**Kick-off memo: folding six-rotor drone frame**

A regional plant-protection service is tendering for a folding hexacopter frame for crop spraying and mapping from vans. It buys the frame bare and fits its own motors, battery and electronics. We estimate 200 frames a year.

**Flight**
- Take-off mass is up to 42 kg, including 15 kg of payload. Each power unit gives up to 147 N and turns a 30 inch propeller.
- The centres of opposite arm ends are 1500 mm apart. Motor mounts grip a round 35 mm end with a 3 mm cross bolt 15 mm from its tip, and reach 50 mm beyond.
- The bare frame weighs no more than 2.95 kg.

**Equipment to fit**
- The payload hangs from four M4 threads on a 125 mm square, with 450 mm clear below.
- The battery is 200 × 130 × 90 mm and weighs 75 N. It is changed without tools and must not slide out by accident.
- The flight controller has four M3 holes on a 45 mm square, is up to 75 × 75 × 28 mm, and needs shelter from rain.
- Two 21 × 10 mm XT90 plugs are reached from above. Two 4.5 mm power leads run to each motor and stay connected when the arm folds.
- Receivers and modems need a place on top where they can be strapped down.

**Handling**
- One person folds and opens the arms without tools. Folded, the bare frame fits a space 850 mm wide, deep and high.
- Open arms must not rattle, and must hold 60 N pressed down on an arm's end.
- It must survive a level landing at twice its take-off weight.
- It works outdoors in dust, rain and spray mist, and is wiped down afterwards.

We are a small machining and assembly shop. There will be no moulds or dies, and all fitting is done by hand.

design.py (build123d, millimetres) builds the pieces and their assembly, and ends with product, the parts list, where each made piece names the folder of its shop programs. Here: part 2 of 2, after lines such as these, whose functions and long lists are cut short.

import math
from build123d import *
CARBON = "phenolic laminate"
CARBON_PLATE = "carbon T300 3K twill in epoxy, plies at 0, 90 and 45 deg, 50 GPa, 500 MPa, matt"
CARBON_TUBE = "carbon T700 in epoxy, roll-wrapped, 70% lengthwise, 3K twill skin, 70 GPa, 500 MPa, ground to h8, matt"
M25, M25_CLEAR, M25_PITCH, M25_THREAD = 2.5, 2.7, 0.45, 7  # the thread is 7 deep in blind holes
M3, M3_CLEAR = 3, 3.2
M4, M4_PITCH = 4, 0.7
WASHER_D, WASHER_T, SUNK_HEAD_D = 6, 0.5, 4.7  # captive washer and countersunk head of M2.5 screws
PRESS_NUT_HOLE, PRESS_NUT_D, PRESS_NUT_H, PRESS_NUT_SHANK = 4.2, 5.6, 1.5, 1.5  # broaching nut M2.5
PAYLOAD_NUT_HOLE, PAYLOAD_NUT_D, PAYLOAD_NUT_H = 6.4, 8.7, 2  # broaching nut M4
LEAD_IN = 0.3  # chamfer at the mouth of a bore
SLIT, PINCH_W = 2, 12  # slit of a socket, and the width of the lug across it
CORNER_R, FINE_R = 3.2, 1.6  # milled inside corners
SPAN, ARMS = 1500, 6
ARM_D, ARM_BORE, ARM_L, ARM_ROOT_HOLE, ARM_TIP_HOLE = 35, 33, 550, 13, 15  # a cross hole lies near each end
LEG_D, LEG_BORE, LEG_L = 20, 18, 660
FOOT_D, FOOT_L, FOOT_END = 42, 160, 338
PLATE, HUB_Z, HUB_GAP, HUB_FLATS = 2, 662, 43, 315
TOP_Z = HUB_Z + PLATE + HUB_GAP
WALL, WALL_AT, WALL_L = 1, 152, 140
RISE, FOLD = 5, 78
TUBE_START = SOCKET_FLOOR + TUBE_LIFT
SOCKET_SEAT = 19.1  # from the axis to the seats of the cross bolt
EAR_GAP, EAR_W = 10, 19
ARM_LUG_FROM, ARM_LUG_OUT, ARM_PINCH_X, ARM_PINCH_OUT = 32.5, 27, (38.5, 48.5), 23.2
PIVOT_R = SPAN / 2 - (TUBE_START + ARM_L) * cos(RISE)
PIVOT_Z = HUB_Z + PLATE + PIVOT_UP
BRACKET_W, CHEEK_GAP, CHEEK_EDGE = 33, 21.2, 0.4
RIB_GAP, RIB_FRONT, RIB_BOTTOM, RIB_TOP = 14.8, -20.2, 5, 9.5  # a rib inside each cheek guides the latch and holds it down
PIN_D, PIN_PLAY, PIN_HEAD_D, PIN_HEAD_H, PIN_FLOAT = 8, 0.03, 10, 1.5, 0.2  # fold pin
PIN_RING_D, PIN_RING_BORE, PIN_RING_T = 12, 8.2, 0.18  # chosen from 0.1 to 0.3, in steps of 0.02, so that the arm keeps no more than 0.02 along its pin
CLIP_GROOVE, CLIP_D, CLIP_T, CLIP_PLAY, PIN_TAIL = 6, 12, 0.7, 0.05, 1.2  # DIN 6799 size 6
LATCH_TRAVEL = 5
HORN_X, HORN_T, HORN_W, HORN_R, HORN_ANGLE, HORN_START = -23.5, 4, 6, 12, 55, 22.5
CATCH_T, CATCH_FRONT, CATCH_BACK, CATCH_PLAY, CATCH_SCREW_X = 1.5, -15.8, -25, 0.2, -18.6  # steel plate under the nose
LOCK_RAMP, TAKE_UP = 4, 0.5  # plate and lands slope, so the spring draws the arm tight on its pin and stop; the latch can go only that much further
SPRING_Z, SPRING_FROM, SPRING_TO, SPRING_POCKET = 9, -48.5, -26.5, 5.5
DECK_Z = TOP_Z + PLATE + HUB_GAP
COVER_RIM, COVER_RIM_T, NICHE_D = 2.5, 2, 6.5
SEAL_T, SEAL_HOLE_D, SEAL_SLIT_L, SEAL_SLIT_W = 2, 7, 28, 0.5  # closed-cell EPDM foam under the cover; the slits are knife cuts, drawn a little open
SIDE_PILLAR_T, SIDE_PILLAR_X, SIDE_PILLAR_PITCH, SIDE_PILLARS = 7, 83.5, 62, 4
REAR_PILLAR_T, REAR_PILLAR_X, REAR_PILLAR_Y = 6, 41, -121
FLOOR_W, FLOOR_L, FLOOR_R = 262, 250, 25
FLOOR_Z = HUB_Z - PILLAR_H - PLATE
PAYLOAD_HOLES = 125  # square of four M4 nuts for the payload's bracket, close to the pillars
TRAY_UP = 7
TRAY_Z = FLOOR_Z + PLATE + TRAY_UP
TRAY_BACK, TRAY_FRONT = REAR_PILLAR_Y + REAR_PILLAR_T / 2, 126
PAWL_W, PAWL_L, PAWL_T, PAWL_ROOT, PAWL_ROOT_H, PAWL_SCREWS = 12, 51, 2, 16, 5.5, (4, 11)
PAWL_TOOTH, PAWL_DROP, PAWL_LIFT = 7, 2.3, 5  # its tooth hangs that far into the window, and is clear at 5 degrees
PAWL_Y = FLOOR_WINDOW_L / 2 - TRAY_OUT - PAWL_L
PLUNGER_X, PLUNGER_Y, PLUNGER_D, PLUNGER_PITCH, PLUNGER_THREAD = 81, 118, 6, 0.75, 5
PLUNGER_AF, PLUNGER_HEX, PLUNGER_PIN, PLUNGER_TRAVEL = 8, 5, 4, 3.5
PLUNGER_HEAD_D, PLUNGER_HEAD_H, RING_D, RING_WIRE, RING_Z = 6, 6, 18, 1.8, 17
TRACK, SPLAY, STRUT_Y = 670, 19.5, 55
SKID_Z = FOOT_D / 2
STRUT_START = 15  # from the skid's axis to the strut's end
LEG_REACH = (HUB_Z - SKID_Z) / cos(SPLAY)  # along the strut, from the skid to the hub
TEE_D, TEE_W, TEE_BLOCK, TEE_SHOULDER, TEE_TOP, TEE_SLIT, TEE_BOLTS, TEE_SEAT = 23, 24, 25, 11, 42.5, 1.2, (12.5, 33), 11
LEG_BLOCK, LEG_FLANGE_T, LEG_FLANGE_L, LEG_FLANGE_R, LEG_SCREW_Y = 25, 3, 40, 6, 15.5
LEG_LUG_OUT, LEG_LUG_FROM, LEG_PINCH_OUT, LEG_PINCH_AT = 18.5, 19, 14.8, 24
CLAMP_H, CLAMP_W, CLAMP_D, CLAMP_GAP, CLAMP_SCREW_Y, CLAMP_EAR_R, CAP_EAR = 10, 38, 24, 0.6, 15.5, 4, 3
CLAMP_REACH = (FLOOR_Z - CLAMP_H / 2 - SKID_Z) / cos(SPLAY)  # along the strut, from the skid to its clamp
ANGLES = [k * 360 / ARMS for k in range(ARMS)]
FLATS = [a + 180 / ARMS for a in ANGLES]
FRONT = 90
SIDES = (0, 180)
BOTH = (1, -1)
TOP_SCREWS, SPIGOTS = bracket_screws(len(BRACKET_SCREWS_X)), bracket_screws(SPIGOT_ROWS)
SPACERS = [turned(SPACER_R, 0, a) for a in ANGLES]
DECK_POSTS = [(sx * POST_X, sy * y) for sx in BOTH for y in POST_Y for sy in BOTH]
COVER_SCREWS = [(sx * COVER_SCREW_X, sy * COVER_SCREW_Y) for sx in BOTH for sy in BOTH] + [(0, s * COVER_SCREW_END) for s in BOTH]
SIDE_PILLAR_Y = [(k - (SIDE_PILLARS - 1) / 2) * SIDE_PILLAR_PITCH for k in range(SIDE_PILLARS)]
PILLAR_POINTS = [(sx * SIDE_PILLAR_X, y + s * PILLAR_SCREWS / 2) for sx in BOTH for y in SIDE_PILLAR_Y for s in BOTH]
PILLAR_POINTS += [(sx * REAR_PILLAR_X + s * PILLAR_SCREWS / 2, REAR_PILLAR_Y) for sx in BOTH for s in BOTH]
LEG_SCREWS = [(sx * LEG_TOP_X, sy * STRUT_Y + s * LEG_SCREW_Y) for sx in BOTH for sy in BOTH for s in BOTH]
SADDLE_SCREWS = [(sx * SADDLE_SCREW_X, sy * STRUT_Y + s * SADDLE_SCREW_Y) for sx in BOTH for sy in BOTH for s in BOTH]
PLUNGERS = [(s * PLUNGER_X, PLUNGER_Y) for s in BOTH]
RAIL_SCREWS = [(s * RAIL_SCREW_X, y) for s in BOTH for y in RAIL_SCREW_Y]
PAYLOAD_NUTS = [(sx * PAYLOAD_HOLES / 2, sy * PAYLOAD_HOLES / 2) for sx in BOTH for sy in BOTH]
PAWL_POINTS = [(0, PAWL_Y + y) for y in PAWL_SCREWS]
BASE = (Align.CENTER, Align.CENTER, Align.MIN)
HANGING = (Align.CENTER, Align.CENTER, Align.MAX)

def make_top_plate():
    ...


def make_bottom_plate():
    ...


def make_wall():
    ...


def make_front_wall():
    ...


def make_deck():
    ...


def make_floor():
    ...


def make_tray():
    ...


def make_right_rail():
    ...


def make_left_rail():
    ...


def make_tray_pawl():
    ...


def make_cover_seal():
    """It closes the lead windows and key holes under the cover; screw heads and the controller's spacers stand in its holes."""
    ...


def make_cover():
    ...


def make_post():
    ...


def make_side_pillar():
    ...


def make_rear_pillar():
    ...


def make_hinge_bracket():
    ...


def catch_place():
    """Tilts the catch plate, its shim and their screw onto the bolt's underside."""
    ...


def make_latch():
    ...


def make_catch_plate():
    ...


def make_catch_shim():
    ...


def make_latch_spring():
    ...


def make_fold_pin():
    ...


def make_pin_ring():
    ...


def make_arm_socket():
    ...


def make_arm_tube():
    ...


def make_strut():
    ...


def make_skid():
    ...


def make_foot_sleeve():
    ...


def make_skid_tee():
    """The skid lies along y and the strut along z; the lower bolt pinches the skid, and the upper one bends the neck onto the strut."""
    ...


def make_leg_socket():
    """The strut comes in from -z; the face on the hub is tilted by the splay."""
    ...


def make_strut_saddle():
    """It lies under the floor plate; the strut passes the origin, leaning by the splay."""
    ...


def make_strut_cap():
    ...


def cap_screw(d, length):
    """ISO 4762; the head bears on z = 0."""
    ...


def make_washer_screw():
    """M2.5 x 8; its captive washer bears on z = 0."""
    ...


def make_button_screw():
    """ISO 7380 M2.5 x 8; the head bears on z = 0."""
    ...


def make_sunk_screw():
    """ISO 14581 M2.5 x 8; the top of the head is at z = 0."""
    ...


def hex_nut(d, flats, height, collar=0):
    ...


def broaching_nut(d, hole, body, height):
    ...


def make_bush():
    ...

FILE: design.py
def make_clip():
    with BuildPart() as clip:
        with BuildSketch():
            Circle(CLIP_D / 2)
            Circle(CLIP_GROOVE / 2, mode=Mode.SUBTRACT)
            Polygon((0, -0.42 * CLIP_GROOVE), (CLIP_D, -0.3 * CLIP_D), (CLIP_D, 0.3 * CLIP_D), (0, 0.42 * CLIP_GROOVE), align=None, mode=Mode.SUBTRACT)
        extrude(amount=CLIP_T)
    return clip.part


def make_plunger_body():
    with BuildPart() as body:
        Cylinder(PLUNGER_D / 2, PLUNGER_THREAD, align=HANGING)
        with BuildSketch():
            RegularPolygon(PLUNGER_AF / 2, 6, major_radius=False)
        extrude(amount=PLUNGER_HEX)
        Hole(PLUNGER_PIN / 2 + 0.03)
    return body.part


def make_plunger_pin():
    with BuildPart() as pin:
        with Locations((0, 0, PLUNGER_HEX)):
            Cylinder(PLUNGER_PIN / 2, PLUNGER_HEX + PLUNGER_THREAD + PLUNGER_TRAVEL, align=HANGING)
            Cylinder(PLUNGER_HEAD_D / 2, PLUNGER_HEAD_H, align=BASE)
        ends = pin.edges().filter_by(GeomType.CIRCLE).sort_by(Axis.Z)
        chamfer([ends[0], ends[-1]], LEAD_IN)
        with Locations(Plane.XZ * Pos(0, RING_Z)):
            Torus((RING_D - RING_WIRE) / 2, RING_WIRE / 2)
    return pin.part


if __name__ == "__main__":
    top_plate, bottom_plate, wall, front_wall = make_top_plate(), make_bottom_plate(), make_wall(), make_front_wall()
    deck, cover, seal, post, floor, tray = make_deck(), make_cover(), make_cover_seal(), make_post(), make_floor(), make_tray()
    side_pillar, rear_pillar, right_rail, left_rail, pawl = make_side_pillar(), make_rear_pillar(), make_right_rail(), make_left_rail(), make_tray_pawl()
    bracket, latch, spring, fold_pin = make_hinge_bracket(), make_latch(), make_latch_spring(), make_fold_pin()
    arm_socket, arm_tube, strut, skid, foot = make_arm_socket(), make_arm_tube(), make_strut(), make_skid(), make_foot_sleeve()
    tee, leg_socket, saddle, cap = make_skid_tee(), make_leg_socket(), make_strut_saddle(), make_strut_cap()
    screw, pinch_screw = cap_screw(M25, 8), cap_screw(M25, PINCH_W)
    arm_bolt, tee_bolt = cap_screw(M3, 45), cap_screw(M3, 28)
    washer_screw, button_screw, sunk_screw = make_washer_screw(), make_button_screw(), make_sunk_screw()
    lock_nut, thin_nut = hex_nut(M3, 5.5, 2.4, 1.6), hex_nut(PLUNGER_D, 10, 3)
    press_nut, payload_nut = broaching_nut(M25, PRESS_NUT_HOLE, PRESS_NUT_D, PRESS_NUT_H), broaching_nut(M4, PAYLOAD_NUT_HOLE, PAYLOAD_NUT_D, PAYLOAD_NUT_H)
    catch_plate, catch_shim, pin_ring, bush, clip = make_catch_plate(), make_catch_shim(), make_pin_ring(), make_bush(), make_clip()
    plunger_body, plunger_pin = make_plunger_body(), make_plunger_pin()

    DOWN, TO_X, FROM_X, TO_Y, FROM_Y = Rot(180, 0, 0), Rot(0, 90, 0), Rot(0, -90, 0), Rot(-90, 0, 0), Rot(90, 0, 0)
    hinges = [Rot(0, 0, a) * Pos(PIVOT_R, 0, PIVOT_Z) for a in ANGLES]
    arms = [h * Pos(0, -PIN_RING_T / 2) * Rot(0, -RISE, 0) for h in hinges]  # the pin's ring lies on one side only
    catches = [h * catch_place() for h in hinges]
    walls = {a: Rot(0, 0, a + 90) * Pos(0, -WALL_AT, TOP_Z - HUB_GAP / 2) * FROM_Y for a in FLATS}
    skids = [Rot(0, 0, a) * Pos(TRACK / 2, 0, SKID_Z) for a in SIDES]
    legs = [place * Pos(0, s * STRUT_Y) * Rot(0, -SPLAY, 0) for place in skids for s in BOTH]
    clamps = [leg * Pos(0, 0, CLAMP_REACH) for leg in legs]
    leg_tops = [leg * Pos(0, 0, LEG_REACH) for leg in legs]

    assembly = Compound(children=[
        Pos(0, 0, HUB_Z) * bottom_plate,  # Bottom plate-1
        Pos(0, 0, TOP_Z) * top_plate,  # Top plate-1
        *[walls[a] * wall for a in FLATS if a != FRONT],  # Wall
        walls[FRONT] * front_wall,  # Front wall-1
        *[Pos(x, y, HUB_Z + PLATE) * post for x, y in SPACERS],  # Hub post
        *[Pos(x, y, TOP_Z + PLATE) * post for x, y in DECK_POSTS],  # Deck post
        Pos(0, 0, TOP_Z + PLATE) * seal,  # Cover seal-1
        Pos(0, 0, TOP_Z + PLATE + SEAL_T) * cover,  # Cover-1
        Pos(0, 0, DECK_Z) * deck,  # Deck-1
        *[h * bracket for h in hinges],  # Hinge bracket
        *[h * latch for h in hinges],  # Latch
        *[h * Pos(SPRING_FROM, 0, SPRING_Z) * TO_X * spring for h in hinges],  # Latch spring
        *[c * catch_plate for c in catches],  # Catch plate
        *[c * Pos(0, 0, CATCH_T) * catch_shim for c in catches],  # Catch shim
        *[c * Pos(CATCH_SCREW_X, 0) * DOWN * button_screw for c in catches],  # Catch screw
        *[h * Pos(0, BRACKET_W / 2) * FROM_Y * fold_pin for h in hinges],  # Fold pin
        *[h * Pos(0, -BRACKET_W / 2 - PIN_FLOAT - CLIP_PLAY) * FROM_Y * Rot(0, 0, 90) * clip for h in hinges],  # Clip
        *[h * Pos(0, CHEEK_GAP / 2) * FROM_Y * pin_ring for h in hinges],  # Pin ring
        *[arm * arm_socket for arm in arms],  # Arm socket
        *[arm * Rot(a, 0, 0) * Pos(0, EAR_W / 2) * TO_Y * bush for arm in arms for a in SIDES],  # Bush
        *[arm * Pos(TUBE_START, 0) * TO_X * arm_tube for arm in arms],  # Arm tube
        *[arm * Pos(TUBE_START + ARM_ROOT_HOLE, 0, SOCKET_SEAT) * arm_bolt for arm in arms],  # Arm bolt
        *[arm * Pos(TUBE_START + ARM_ROOT_HOLE, 0, -SOCKET_SEAT) * DOWN * lock_nut for arm in arms],  # Arm nut
        *[arm * Pos(x, PINCH_W / 2, -ARM_PINCH_OUT) * TO_Y * pinch_screw for arm in arms for x in ARM_PINCH_X],  # Arm pinch screw
        *[Rot(0, 0, a) * Pos(SIDE_PILLAR_X, y, FLOOR_Z + PLATE) * Rot(0, 0, -90) * side_pillar for a in SIDES for y in SIDE_PILLAR_Y],  # Side pillar
        *[Pos(s * REAR_PILLAR_X, REAR_PILLAR_Y, FLOOR_Z + PLATE) * rear_pillar for s in BOTH],  # Rear pillar
        Pos(0, 0, FLOOR_Z) * floor,  # Floor-1
        *[Pos(x, y, FLOOR_Z + PLATE) * payload_nut for x, y in PAYLOAD_NUTS],  # Payload nut
        Pos(0, 0, FLOOR_Z + PLATE) * right_rail,  # Right rail-1
        Pos(0, 0, FLOOR_Z + PLATE) * left_rail,  # Left rail-1
        *[Pos(x, y, FLOOR_Z) * DOWN * washer_screw for x, y in RAIL_SCREWS],  # Rail screw
        Pos(0, 0, TRAY_Z) * tray,  # Tray-1
        Pos(0, PAWL_Y, TRAY_Z) * pawl,  # Tray pawl-1
        *[Pos(x, y, TRAY_Z + PLATE) * sunk_screw for x, y in PAWL_POINTS],  # Pawl screw
        *[Pos(x, y, TRAY_Z + PLATE) * plunger_body for x, y in PLUNGERS],  # Plunger body
        *[Pos(x, y, TRAY_Z + PLATE) * plunger_pin for x, y in PLUNGERS],  # Plunger pin
        *[Pos(x, y, TRAY_Z) * DOWN * thin_nut for x, y in PLUNGERS],  # Plunger nut
        *[top * leg_socket for top in leg_tops],  # Leg socket
        *[top * Pos(LEG_PINCH_OUT, PINCH_W / 2, -LEG_PINCH_AT) * TO_Y * pinch_screw for top in leg_tops],  # Leg pinch screw
        *[leg * Pos(0, 0, STRUT_START) * strut for leg in legs],  # Strut
        *[clamp * Rot(0, SPLAY, 0) * saddle for clamp in clamps],  # Strut saddle
        *[clamp * cap for clamp in clamps],  # Strut cap
        *[clamp * Pos(CLAMP_GAP / 2 + CAP_EAR, s * CLAMP_SCREW_Y) * TO_X * screw for clamp in clamps for s in BOTH],  # Cap screw
        *[leg * tee for leg in legs],  # Skid tee
        *[leg * Pos(TEE_SEAT, 0, z) * TO_X * tee_bolt for leg in legs for z in TEE_BOLTS],  # Tee bolt
        *[leg * Pos(-TEE_SEAT, 0, z) * FROM_X * lock_nut for leg in legs for z in TEE_BOLTS],  # Tee nut
        *[place * Pos(0, -LEG_L / 2) * TO_Y * skid for place in skids],  # Skid
        *[place * Rot(0, 0, a) * Pos(0, FOOT_END - FOOT_L) * TO_Y * foot for place in skids for a in SIDES],  # Foot sleeve
        *[Pos(x, y, TOP_Z + PLATE) * washer_screw for x, y in TOP_SCREWS + SPACERS],  # Top screw
        *[Pos(x, y, HUB_Z) * DOWN * washer_screw for x, y in SPIGOTS + SPACERS],  # Bottom screw
        *[Pos(x, y, TOP_Z) * DOWN * screw for x, y in DECK_POSTS],  # Post screw
        *[Pos(x, y, DECK_Z + PLATE) * screw for x, y in DECK_POSTS],  # Deck screw
        *[Pos(x, y, TOP_Z + PLATE + SEAL_T + COVER_RIM_T) * screw for x, y in COVER_SCREWS],  # Cover screw
        *[Pos(x, y, TOP_Z) * DOWN * press_nut for x, y in COVER_SCREWS],  # Cover nut
        *[Pos(x, y, HUB_Z + PLATE) * screw for x, y in PILLAR_POINTS],  # Pillar screw
        *[Pos(x, y, FLOOR_Z) * DOWN * screw for x, y in PILLAR_POINTS],  # Floor screw
        *[Pos(x, y, FLOOR_Z + PLATE) * screw for x, y in SADDLE_SCREWS],  # Saddle screw
        *[Pos(x, y, HUB_Z - LEG_FLANGE_T) * DOWN * screw for x, y in LEG_SCREWS],  # Leg screw
        *[Pos(x, y, HUB_Z + PLATE) * press_nut for x, y in LEG_SCREWS],  # Leg nut
    ])

    def copies(name, count, group=0):
        """The names of count copies; group 1 takes the next count of them, and so on."""
        return [f"{name}-{group * count + k + 1}" for k in range(count)]

    def way(place, x, y, z):
        return [round(v, 6) for v in (place * Pos(x, y, z)).position - place.position]

    def point(place, x=0, y=0, z=0):
        return list((place * Pos(x, y, z)).position)

    def put(names, direction, travel):
        return {"put": names, "from": direction, "travel": travel}

    def made(name, material, finish):
        return {name: {"folder": name.lower().replace(" ", "_"), "material": material, "finish": finish}}

    def bought(standard, finish, *names):
        return {name: {"bought": standard, "finish": finish} for name in names}

    def threaded(name, grams, finish, male, d, pitch, z0, z1):
        return {"bought": name, "material": finish, "finish": finish, "grams": grams, "threads": [{"male": male, "d": d, "pitch": pitch, "from": [0, 0, z0], "to": [0, 0, z1]}]}

    # Full thrust puts 93 MPa in an arm tube and 170 MPa beside a spigot, against the carbon's 500
    TWILL, BLACK, RED, DARK_STEEL = "#2a2f38 plastic", "#1e2127 anodised aluminium", "#b3202c anodised aluminium", "blackened steel"
    PLUNGER = "ring-pull index plunger M6x0.75, pin 4, travel 3.5, spring 4 to 10 N"
    UP, BELOW = [0, 0, 1], [0, 0, -1]
    THRUST_NEWTONS, MOTOR_OUT = 147, 50  # one motor at full throttle, on a mount that reaches past the tube
    tube_end = TUBE_START + ARM_L
    tip_newtons = round(THRUST_NEWTONS * (tube_end + MOTOR_OUT) / tube_end)  # the same moment, from the tube's end
    BATTERY_NEWTONS, PAYLOAD_KG = 75, 15

    pieces = {}
    for stock, names in ((CARBON_PLATE, ("Bottom plate", "Top plate", "Wall", "Front wall", "Deck", "Floor", "Tray")), (CARBON_TUBE, ("Arm tube", "Strut", "Skid"))):
        for name in names:
            pieces[name] = made(name, CARBON, TWILL)[name] | {"stock": stock}
    for name in ("Right rail", "Left rail", "Tray pawl"):
        pieces |= made(name, "acetal (POM)", "#1b1d21 plastic")
    for name in ("Catch plate", "Catch shim", "Pin ring"):
        pieces |= made(name, "stainless spring steel 301", "stainless steel")
    for name in ("Side pillar", "Rear pillar", "Leg socket", "Skid tee"):
        pieces |= made(name, "aluminium 6061-T6", BLACK)
    for name in ("Hub post", "Deck post"):
        pieces[name] = made("Post", "aluminium 6061-T6", BLACK)["Post"]
    for name in ("Hinge bracket", "Arm socket", "Strut saddle", "Strut cap"):
        pieces |= made(name, "aluminium 7075-T6", BLACK)
    pieces |= made("Latch", "aluminium 7075-T6", RED)
    pieces |= made("Fold pin", "stainless steel 420", "stainless steel") | made("Latch spring", "stainless steel 304", "stainless steel")
    pieces |= made("Cover", "PA12", "#20242b plastic") | made("Foot sleeve", "foam", "#2b3038 foam") | made("Cover seal", "foam", "#2b3038 foam")
    # Every M2.5 screw and the plungers' nuts go in with medium threadlocker, and the waxed roots of the arm tubes with epoxy; neither is listed
    pieces |= bought("ISO4762 M2.5x8", DARK_STEEL, "Cover screw", "Post screw", "Deck screw", "Pillar screw", "Floor screw", "Saddle screw", "Leg screw", "Cap screw")
    pieces |= bought("ISO4762 M2.5x12", DARK_STEEL, "Arm pinch screw", "Leg pinch screw")
    pieces |= bought("ISO4762 M3x45", DARK_STEEL, "Arm bolt") | bought("ISO4762 M3x28", DARK_STEEL, "Tee bolt")  # these lengths are sold as DIN 912
    pieces |= bought("ISO10511 M3", DARK_STEEL, "Arm nut", "Tee nut")
    pieces |= bought("ISO7380 M2.5x8", DARK_STEEL, "Catch screw")
    for name in ("Top screw", "Bottom screw", "Rail screw"):
        pieces[name] = threaded("socket cap screw M2.5x8 with captive washer 6 x 0.5, ISO 10644", 0.67, DARK_STEEL, True, M25, M25_PITCH, 0, WASHER_T - 8)
    pieces["Pawl screw"] = threaded("countersunk screw M2.5x8, ISO 14581", 0.34, DARK_STEEL, True, M25, M25_PITCH, (M25 - SUNK_HEAD_D) / 2, -8)
    for name in ("Cover nut", "Leg nut"):
        pieces[name] = threaded("broaching nut M2.5 with knurled shank, for laminates, hole 4.2", 0.34, "stainless steel", False, M25, M25_PITCH, PRESS_NUT_H, -PRESS_NUT_SHANK)
    pieces["Payload nut"] = threaded("broaching nut M4 with knurled shank, for laminates, hole 6.4", 1, "stainless steel", False, M4, M4_PITCH, PAYLOAD_NUT_H, -PRESS_NUT_SHANK)
    pieces |= bought("DIN6799 6", DARK_STEEL, "Clip") | bought("ISO4035 M6x0.75", "stainless steel", "Plunger nut")
    pieces["Bush"] = {"bought": "flanged composite bush 8 x 10 x 7.5, flange 15", "material": "mild steel strip with sintered bronze and PTFE lining", "finish": "tin-plated steel", "grams": 2.3}
    pieces["Plunger body"] = threaded(PLUNGER, 3, "stainless steel", True, PLUNGER_D, PLUNGER_PITCH, 0, -PLUNGER_THREAD)
    pieces["Plunger pin"] = {"bought": PLUNGER, "material": "stainless steel", "finish": "stainless steel", "grams": 4}

    bodies = {"frame": ["Bottom plate-1"], "tray": ["Tray-1", "Tray pawl-1", *copies("Pawl screw", 2), *copies("Plunger body", 2), *copies("Plunger nut", 2)]}
    joins = [[nut, "Top plate-1", "press"] for nut in copies("Cover nut", len(COVER_SCREWS))]
    joins += [[nut, "Bottom plate-1", "press"] for nut in copies("Leg nut", len(LEG_SCREWS))]
    joins += [[nut, "Floor-1", "press"] for nut in copies("Payload nut", len(PAYLOAD_NUTS))]
    joints, stops, springs, hinge_steps, arm_steps = [], [], [], [], []
    for k, (h, arm) in enumerate(zip(hinges, arms)):
        n = k + 1
        socket, bushes, pinches = f"Arm socket-{n}", copies("Bush", 2, k), copies("Arm pinch screw", 2, k)
        catch = [f"{name}-{n}" for name in ("Catch shim", "Catch plate", "Catch screw")]
        out, left, right = way(h, 1, 0, 0), way(h, 0, 1, 0), way(h, 0, -1, 0)
        up_ramp, under_ramp = way(catches[k], 1, 0, 0), way(catches[k], 0, 0, -1)
        bodies[f"arm {n}"] = [socket, *bushes, *pinches, *[f"{name}-{n}" for name in ("Arm tube", "Arm bolt", "Arm nut")]]
        bodies[f"latch {n}"] = [f"Latch-{n}", *catch]
        joins += [[part, socket, "press"] for part in bushes]
        joins += [[f"Arm tube-{n}", socket, "clamp"], [f"Clip-{n}", f"Fold pin-{n}", "snap"]]
        joints += [{"name": f"fold {n}", "type": "hinge", "on": "frame", "moves": f"arm {n}", "at": point(h), "axis": left, "range": [0, FOLD],
                    "after": {f"latch {n}": LATCH_TRAVEL}, "holds_by": [f"Catch plate-{n}", socket]},
                   {"name": f"latch {n}", "type": "slide", "on": "frame", "moves": f"latch {n}", "at": point(h, HORN_X, 0, (RIB_BOTTOM + RIB_TOP) / 2), "axis": way(h, -1, 0, 0),
                    "range": [-TAKE_UP, LATCH_TRAVEL]}]
        stops += [{"joint": f"fold {n}", "at": at, "between": [socket, f"Hinge bracket-{n}"]} for at in (0, FOLD)]
        stops += [{"joint": f"latch {n}", "at": at, "between": [f"Latch-{n}", stop]} for at, stop in ((-TAKE_UP, socket), (LATCH_TRAVEL, f"Hinge bracket-{n}"))]
        springs += [{"copy": f"Latch spring-{n}", "from": ["frame", point(h, SPRING_FROM, 0, SPRING_Z)], "to": [f"latch {n}", point(h, SPRING_TO, 0, SPRING_Z)]}]
        hinge_steps += [
            {"group": f"socket {n}", "steps": [{"put": [socket]}, put(bushes[:1], left, 10), put(bushes[1:], right, 10)]},
            {"group": f"bolt {n}", "steps": [{"put": [f"Latch-{n}"]}, put(catch[:1], up_ramp, 15), put(catch[1:2], up_ramp, 15), put(catch[2:], under_ramp, 40)]},
            {"group": f"hinge {n}", "steps": [{"put": [f"Hinge bracket-{n}"]}, put([f"Latch spring-{n}"], out, 65), put([f"@bolt {n}"], out, 65),
                                              put([f"@socket {n}"], out, 35), put([f"Pin ring-{n}"], UP, 35), put([f"Fold pin-{n}"], left, 45), put([f"Clip-{n}"], BELOW, 12)]},
            put([f"@hinge {n}"], UP, 70)]
        arm_steps += [put([f"Arm tube-{n}"], way(arm, 1, 0, 0), 55), put([f"Arm bolt-{n}"], way(arm, 0, 0, 1), 55), put([f"Arm nut-{n}"], way(arm, 0, 0, -1), 15), put(pinches, left, 25)]

    leg_steps = []

    for k, place in enumerate(skids):
        leg, tees, feet, struts = legs[2 * k], copies("Skid tee", 2, k), copies("Foot sleeve", 2, k), copies("Strut", 2, k)
        along, back, out, down = way(place, 0, 1, 0), way(place, 0, -1, 0), way(leg, 1, 0, 0), way(leg, 0, 0, -1)
        for holder in ("Leg socket", "Strut cap", "Skid tee"):
            joins += [[*pair, "clamp"] for pair in zip(struts, copies(holder, 2, k))]
        joins += [[f"Skid-{k + 1}", name, "clamp"] for name in tees] + [[name, f"Skid-{k + 1}", "press"] for name in feet]
        leg_steps += [
            put(struts, down, 170), put(copies("Leg pinch screw", 2, k), along, 20), put(copies("Strut cap", 2, k), out, 25), put(copies("Cap screw", 4, k), out, 20),
            {"group": f"skid {k + 1}", "steps": [{"put": [f"Skid-{k + 1}"]}, put(tees[:1], along, 300), put(tees[1:], back, 300), put(feet[:1], along, 170), put(feet[1:], back, 170)]},
            put([f"@skid {k + 1}"], down, 45), put(copies("Tee bolt", 4, k), out, 35), put(copies("Tee nut", 4, k), way(leg, -1, 0, 0), 15)]

    for k, (x, y) in enumerate(PLUNGERS, 1):
        bodies[f"plunger {k}"] = [f"Plunger pin-{k}"]
        joints += [{"name": f"plunger {k}", "type": "slide", "on": "tray", "moves": f"plunger {k}", "at": [x, y, TRAY_Z], "axis": UP, "range": [0, PLUNGER_TRAVEL]}]
    unlocked = {"plunger 1": PLUNGER_TRAVEL, "plunger 2": PLUNGER_TRAVEL}
    joints += [{"name": "tray", "type": "slide", "on": "frame", "moves": "tray", "at": [0, 0, TRAY_Z], "axis": [0, 1, 0], "range": [0, TRAY_FRONT - TRAY_BACK],
                "after": unlocked | {"pawl": PAWL_LIFT}, "comes_out": True, "holds_by": ["Plunger pin-1", "Right rail-1"]}]
    limbs = [{"name": "pawl", "of": "Tray pawl-1", "box": [[-PAWL_W, PAWL_ROOT + FINE_R, -2 * TRAY_UP], [PAWL_W, 2 * PAWL_L, 0]],
              "at": [0, PAWL_Y + PAWL_ROOT + FINE_R, TRAY_Z - PAWL_T / 2], "axis": [1, 0, 0], "range": [0, PAWL_LIFT]}]
    stops += [{"joint": "tray", "at": 0, "between": ["Tray-1", "Rear pillar-1"]}]

    def every(joint, value):
        return {f"{joint} {k + 1}": value for k in range(ARMS)}

    product = {
        "name": "Folding hexacopter frame, 1500 mm",
        "yearly": 200,  # an estimate
        "pieces": pieces,
        "bodies": bodies,
        "joins": joins,
        "joints": joints,
        "stops": stops,
        "springs": springs,
        "limbs": limbs,
        "order": [
            {"put": ["Bottom plate-1"]},
            put(copies("Leg nut", len(LEG_SCREWS)), UP, 10),
            put(copies("Leg socket", 4), BELOW, 20), put(copies("Leg screw", len(LEG_SCREWS)), BELOW, 40),
            put(copies("Hub post", ARMS), UP, 20), *hinge_steps, put(copies("Bottom screw", len(SPIGOTS + SPACERS)), BELOW, 20),
            put(copies("Side pillar", 2 * SIDE_PILLARS) + copies("Rear pillar", 2), BELOW, 20), put(copies("Pillar screw", len(PILLAR_POINTS)), UP, 55),
            put(copies("Wall", ARMS - 1) + ["Front wall-1"], UP, 55),
            {"group": "top", "steps": [{"put": ["Top plate-1"]}, put(copies("Cover nut", len(COVER_SCREWS)), BELOW, 10),
                                       put(copies("Deck post", len(DECK_POSTS)), UP, 20), put(copies("Post screw", len(DECK_POSTS)), BELOW, 20)]},
            put(["@top"], UP, 30), put(copies("Top screw", len(TOP_SCREWS + SPACERS)), UP, 20),
            put(["Cover seal-1"], UP, 55), put(["Cover-1"], UP, 55), put(copies("Cover screw", len(COVER_SCREWS)), UP, 45),
            put(["Deck-1"], UP, 20), put(copies("Deck screw", len(DECK_POSTS)), UP, 20),
            {"group": "tray", "steps": [
                {"put": ["Tray-1"]}, put(["Tray pawl-1"], BELOW, 20), put(copies("Pawl screw", 2), UP, 20),
                put(["Plunger body-1", "Plunger pin-1"], UP, 20), put(["Plunger body-2", "Plunger pin-2"], UP, 20), put(copies("Plunger nut", 2), BELOW, 20),
                *[put([f"{name} rail-1"], [0, -1, 0], FLOOR_L) | {"aside": {f"Plunger pin-{k}": [0, 0, PLUNGER_TRAVEL]}} for k, name in ((1, "Right"), (2, "Left"))]]},
            {"group": "floor", "steps": [
                {"put": ["Floor-1"]}, put(copies("Payload nut", len(PAYLOAD_NUTS)), UP, 10), put(copies("Strut saddle", 4), BELOW, 20),
                put(copies("Saddle screw", len(SADDLE_SCREWS)), UP, 20), put(["@tray"], UP, 20), put(copies("Rail screw", len(RAIL_SCREWS)), BELOW, 20)]},
            put(["@floor"], BELOW, 40), put(copies("Floor screw", len(PILLAR_POINTS)), BELOW, 20),
            *leg_steps, *arm_steps],
        "show": [
            {"move": unlocked, "seconds": 0.3}, {"move": {"tray": 130}, "seconds": 0.7}, {"move": {"tray": 0}, "seconds": 0.7},
            {"move": {"plunger 1": 0, "plunger 2": 0, **every("latch", LATCH_TRAVEL)}, "seconds": 0.4},
            {"move": every("fold", FOLD), "seconds": 1.8}, {"move": every("fold", 0), "seconds": 1.8}, {"move": every("latch", 0), "seconds": 0.3}],
        "tools": [{"on": "Floor-1", "at": [0, 0, FLOOR_Z], "payload_kg": PAYLOAD_KG}],  # the middle of the four payload nuts
        "carries": [{"on": ["Tray-1"], "newtons": BATTERY_NEWTONS}, {"on": copies("Payload nut", len(PAYLOAD_NUTS)), "newtons": round(9.81 * PAYLOAD_KG)}],
        "spec": {"grams": 2950, "size": [SPAN, None, 760], "mates": [["Floor-1", f"holes {PAYLOAD_HOLES}"]],
                 "loads": [{"on": "Arm tube-1", "newtons": tip_newtons, "way": UP, "at": point(arms[0], tube_end, 0, -ARM_D / 2)}]},
    }
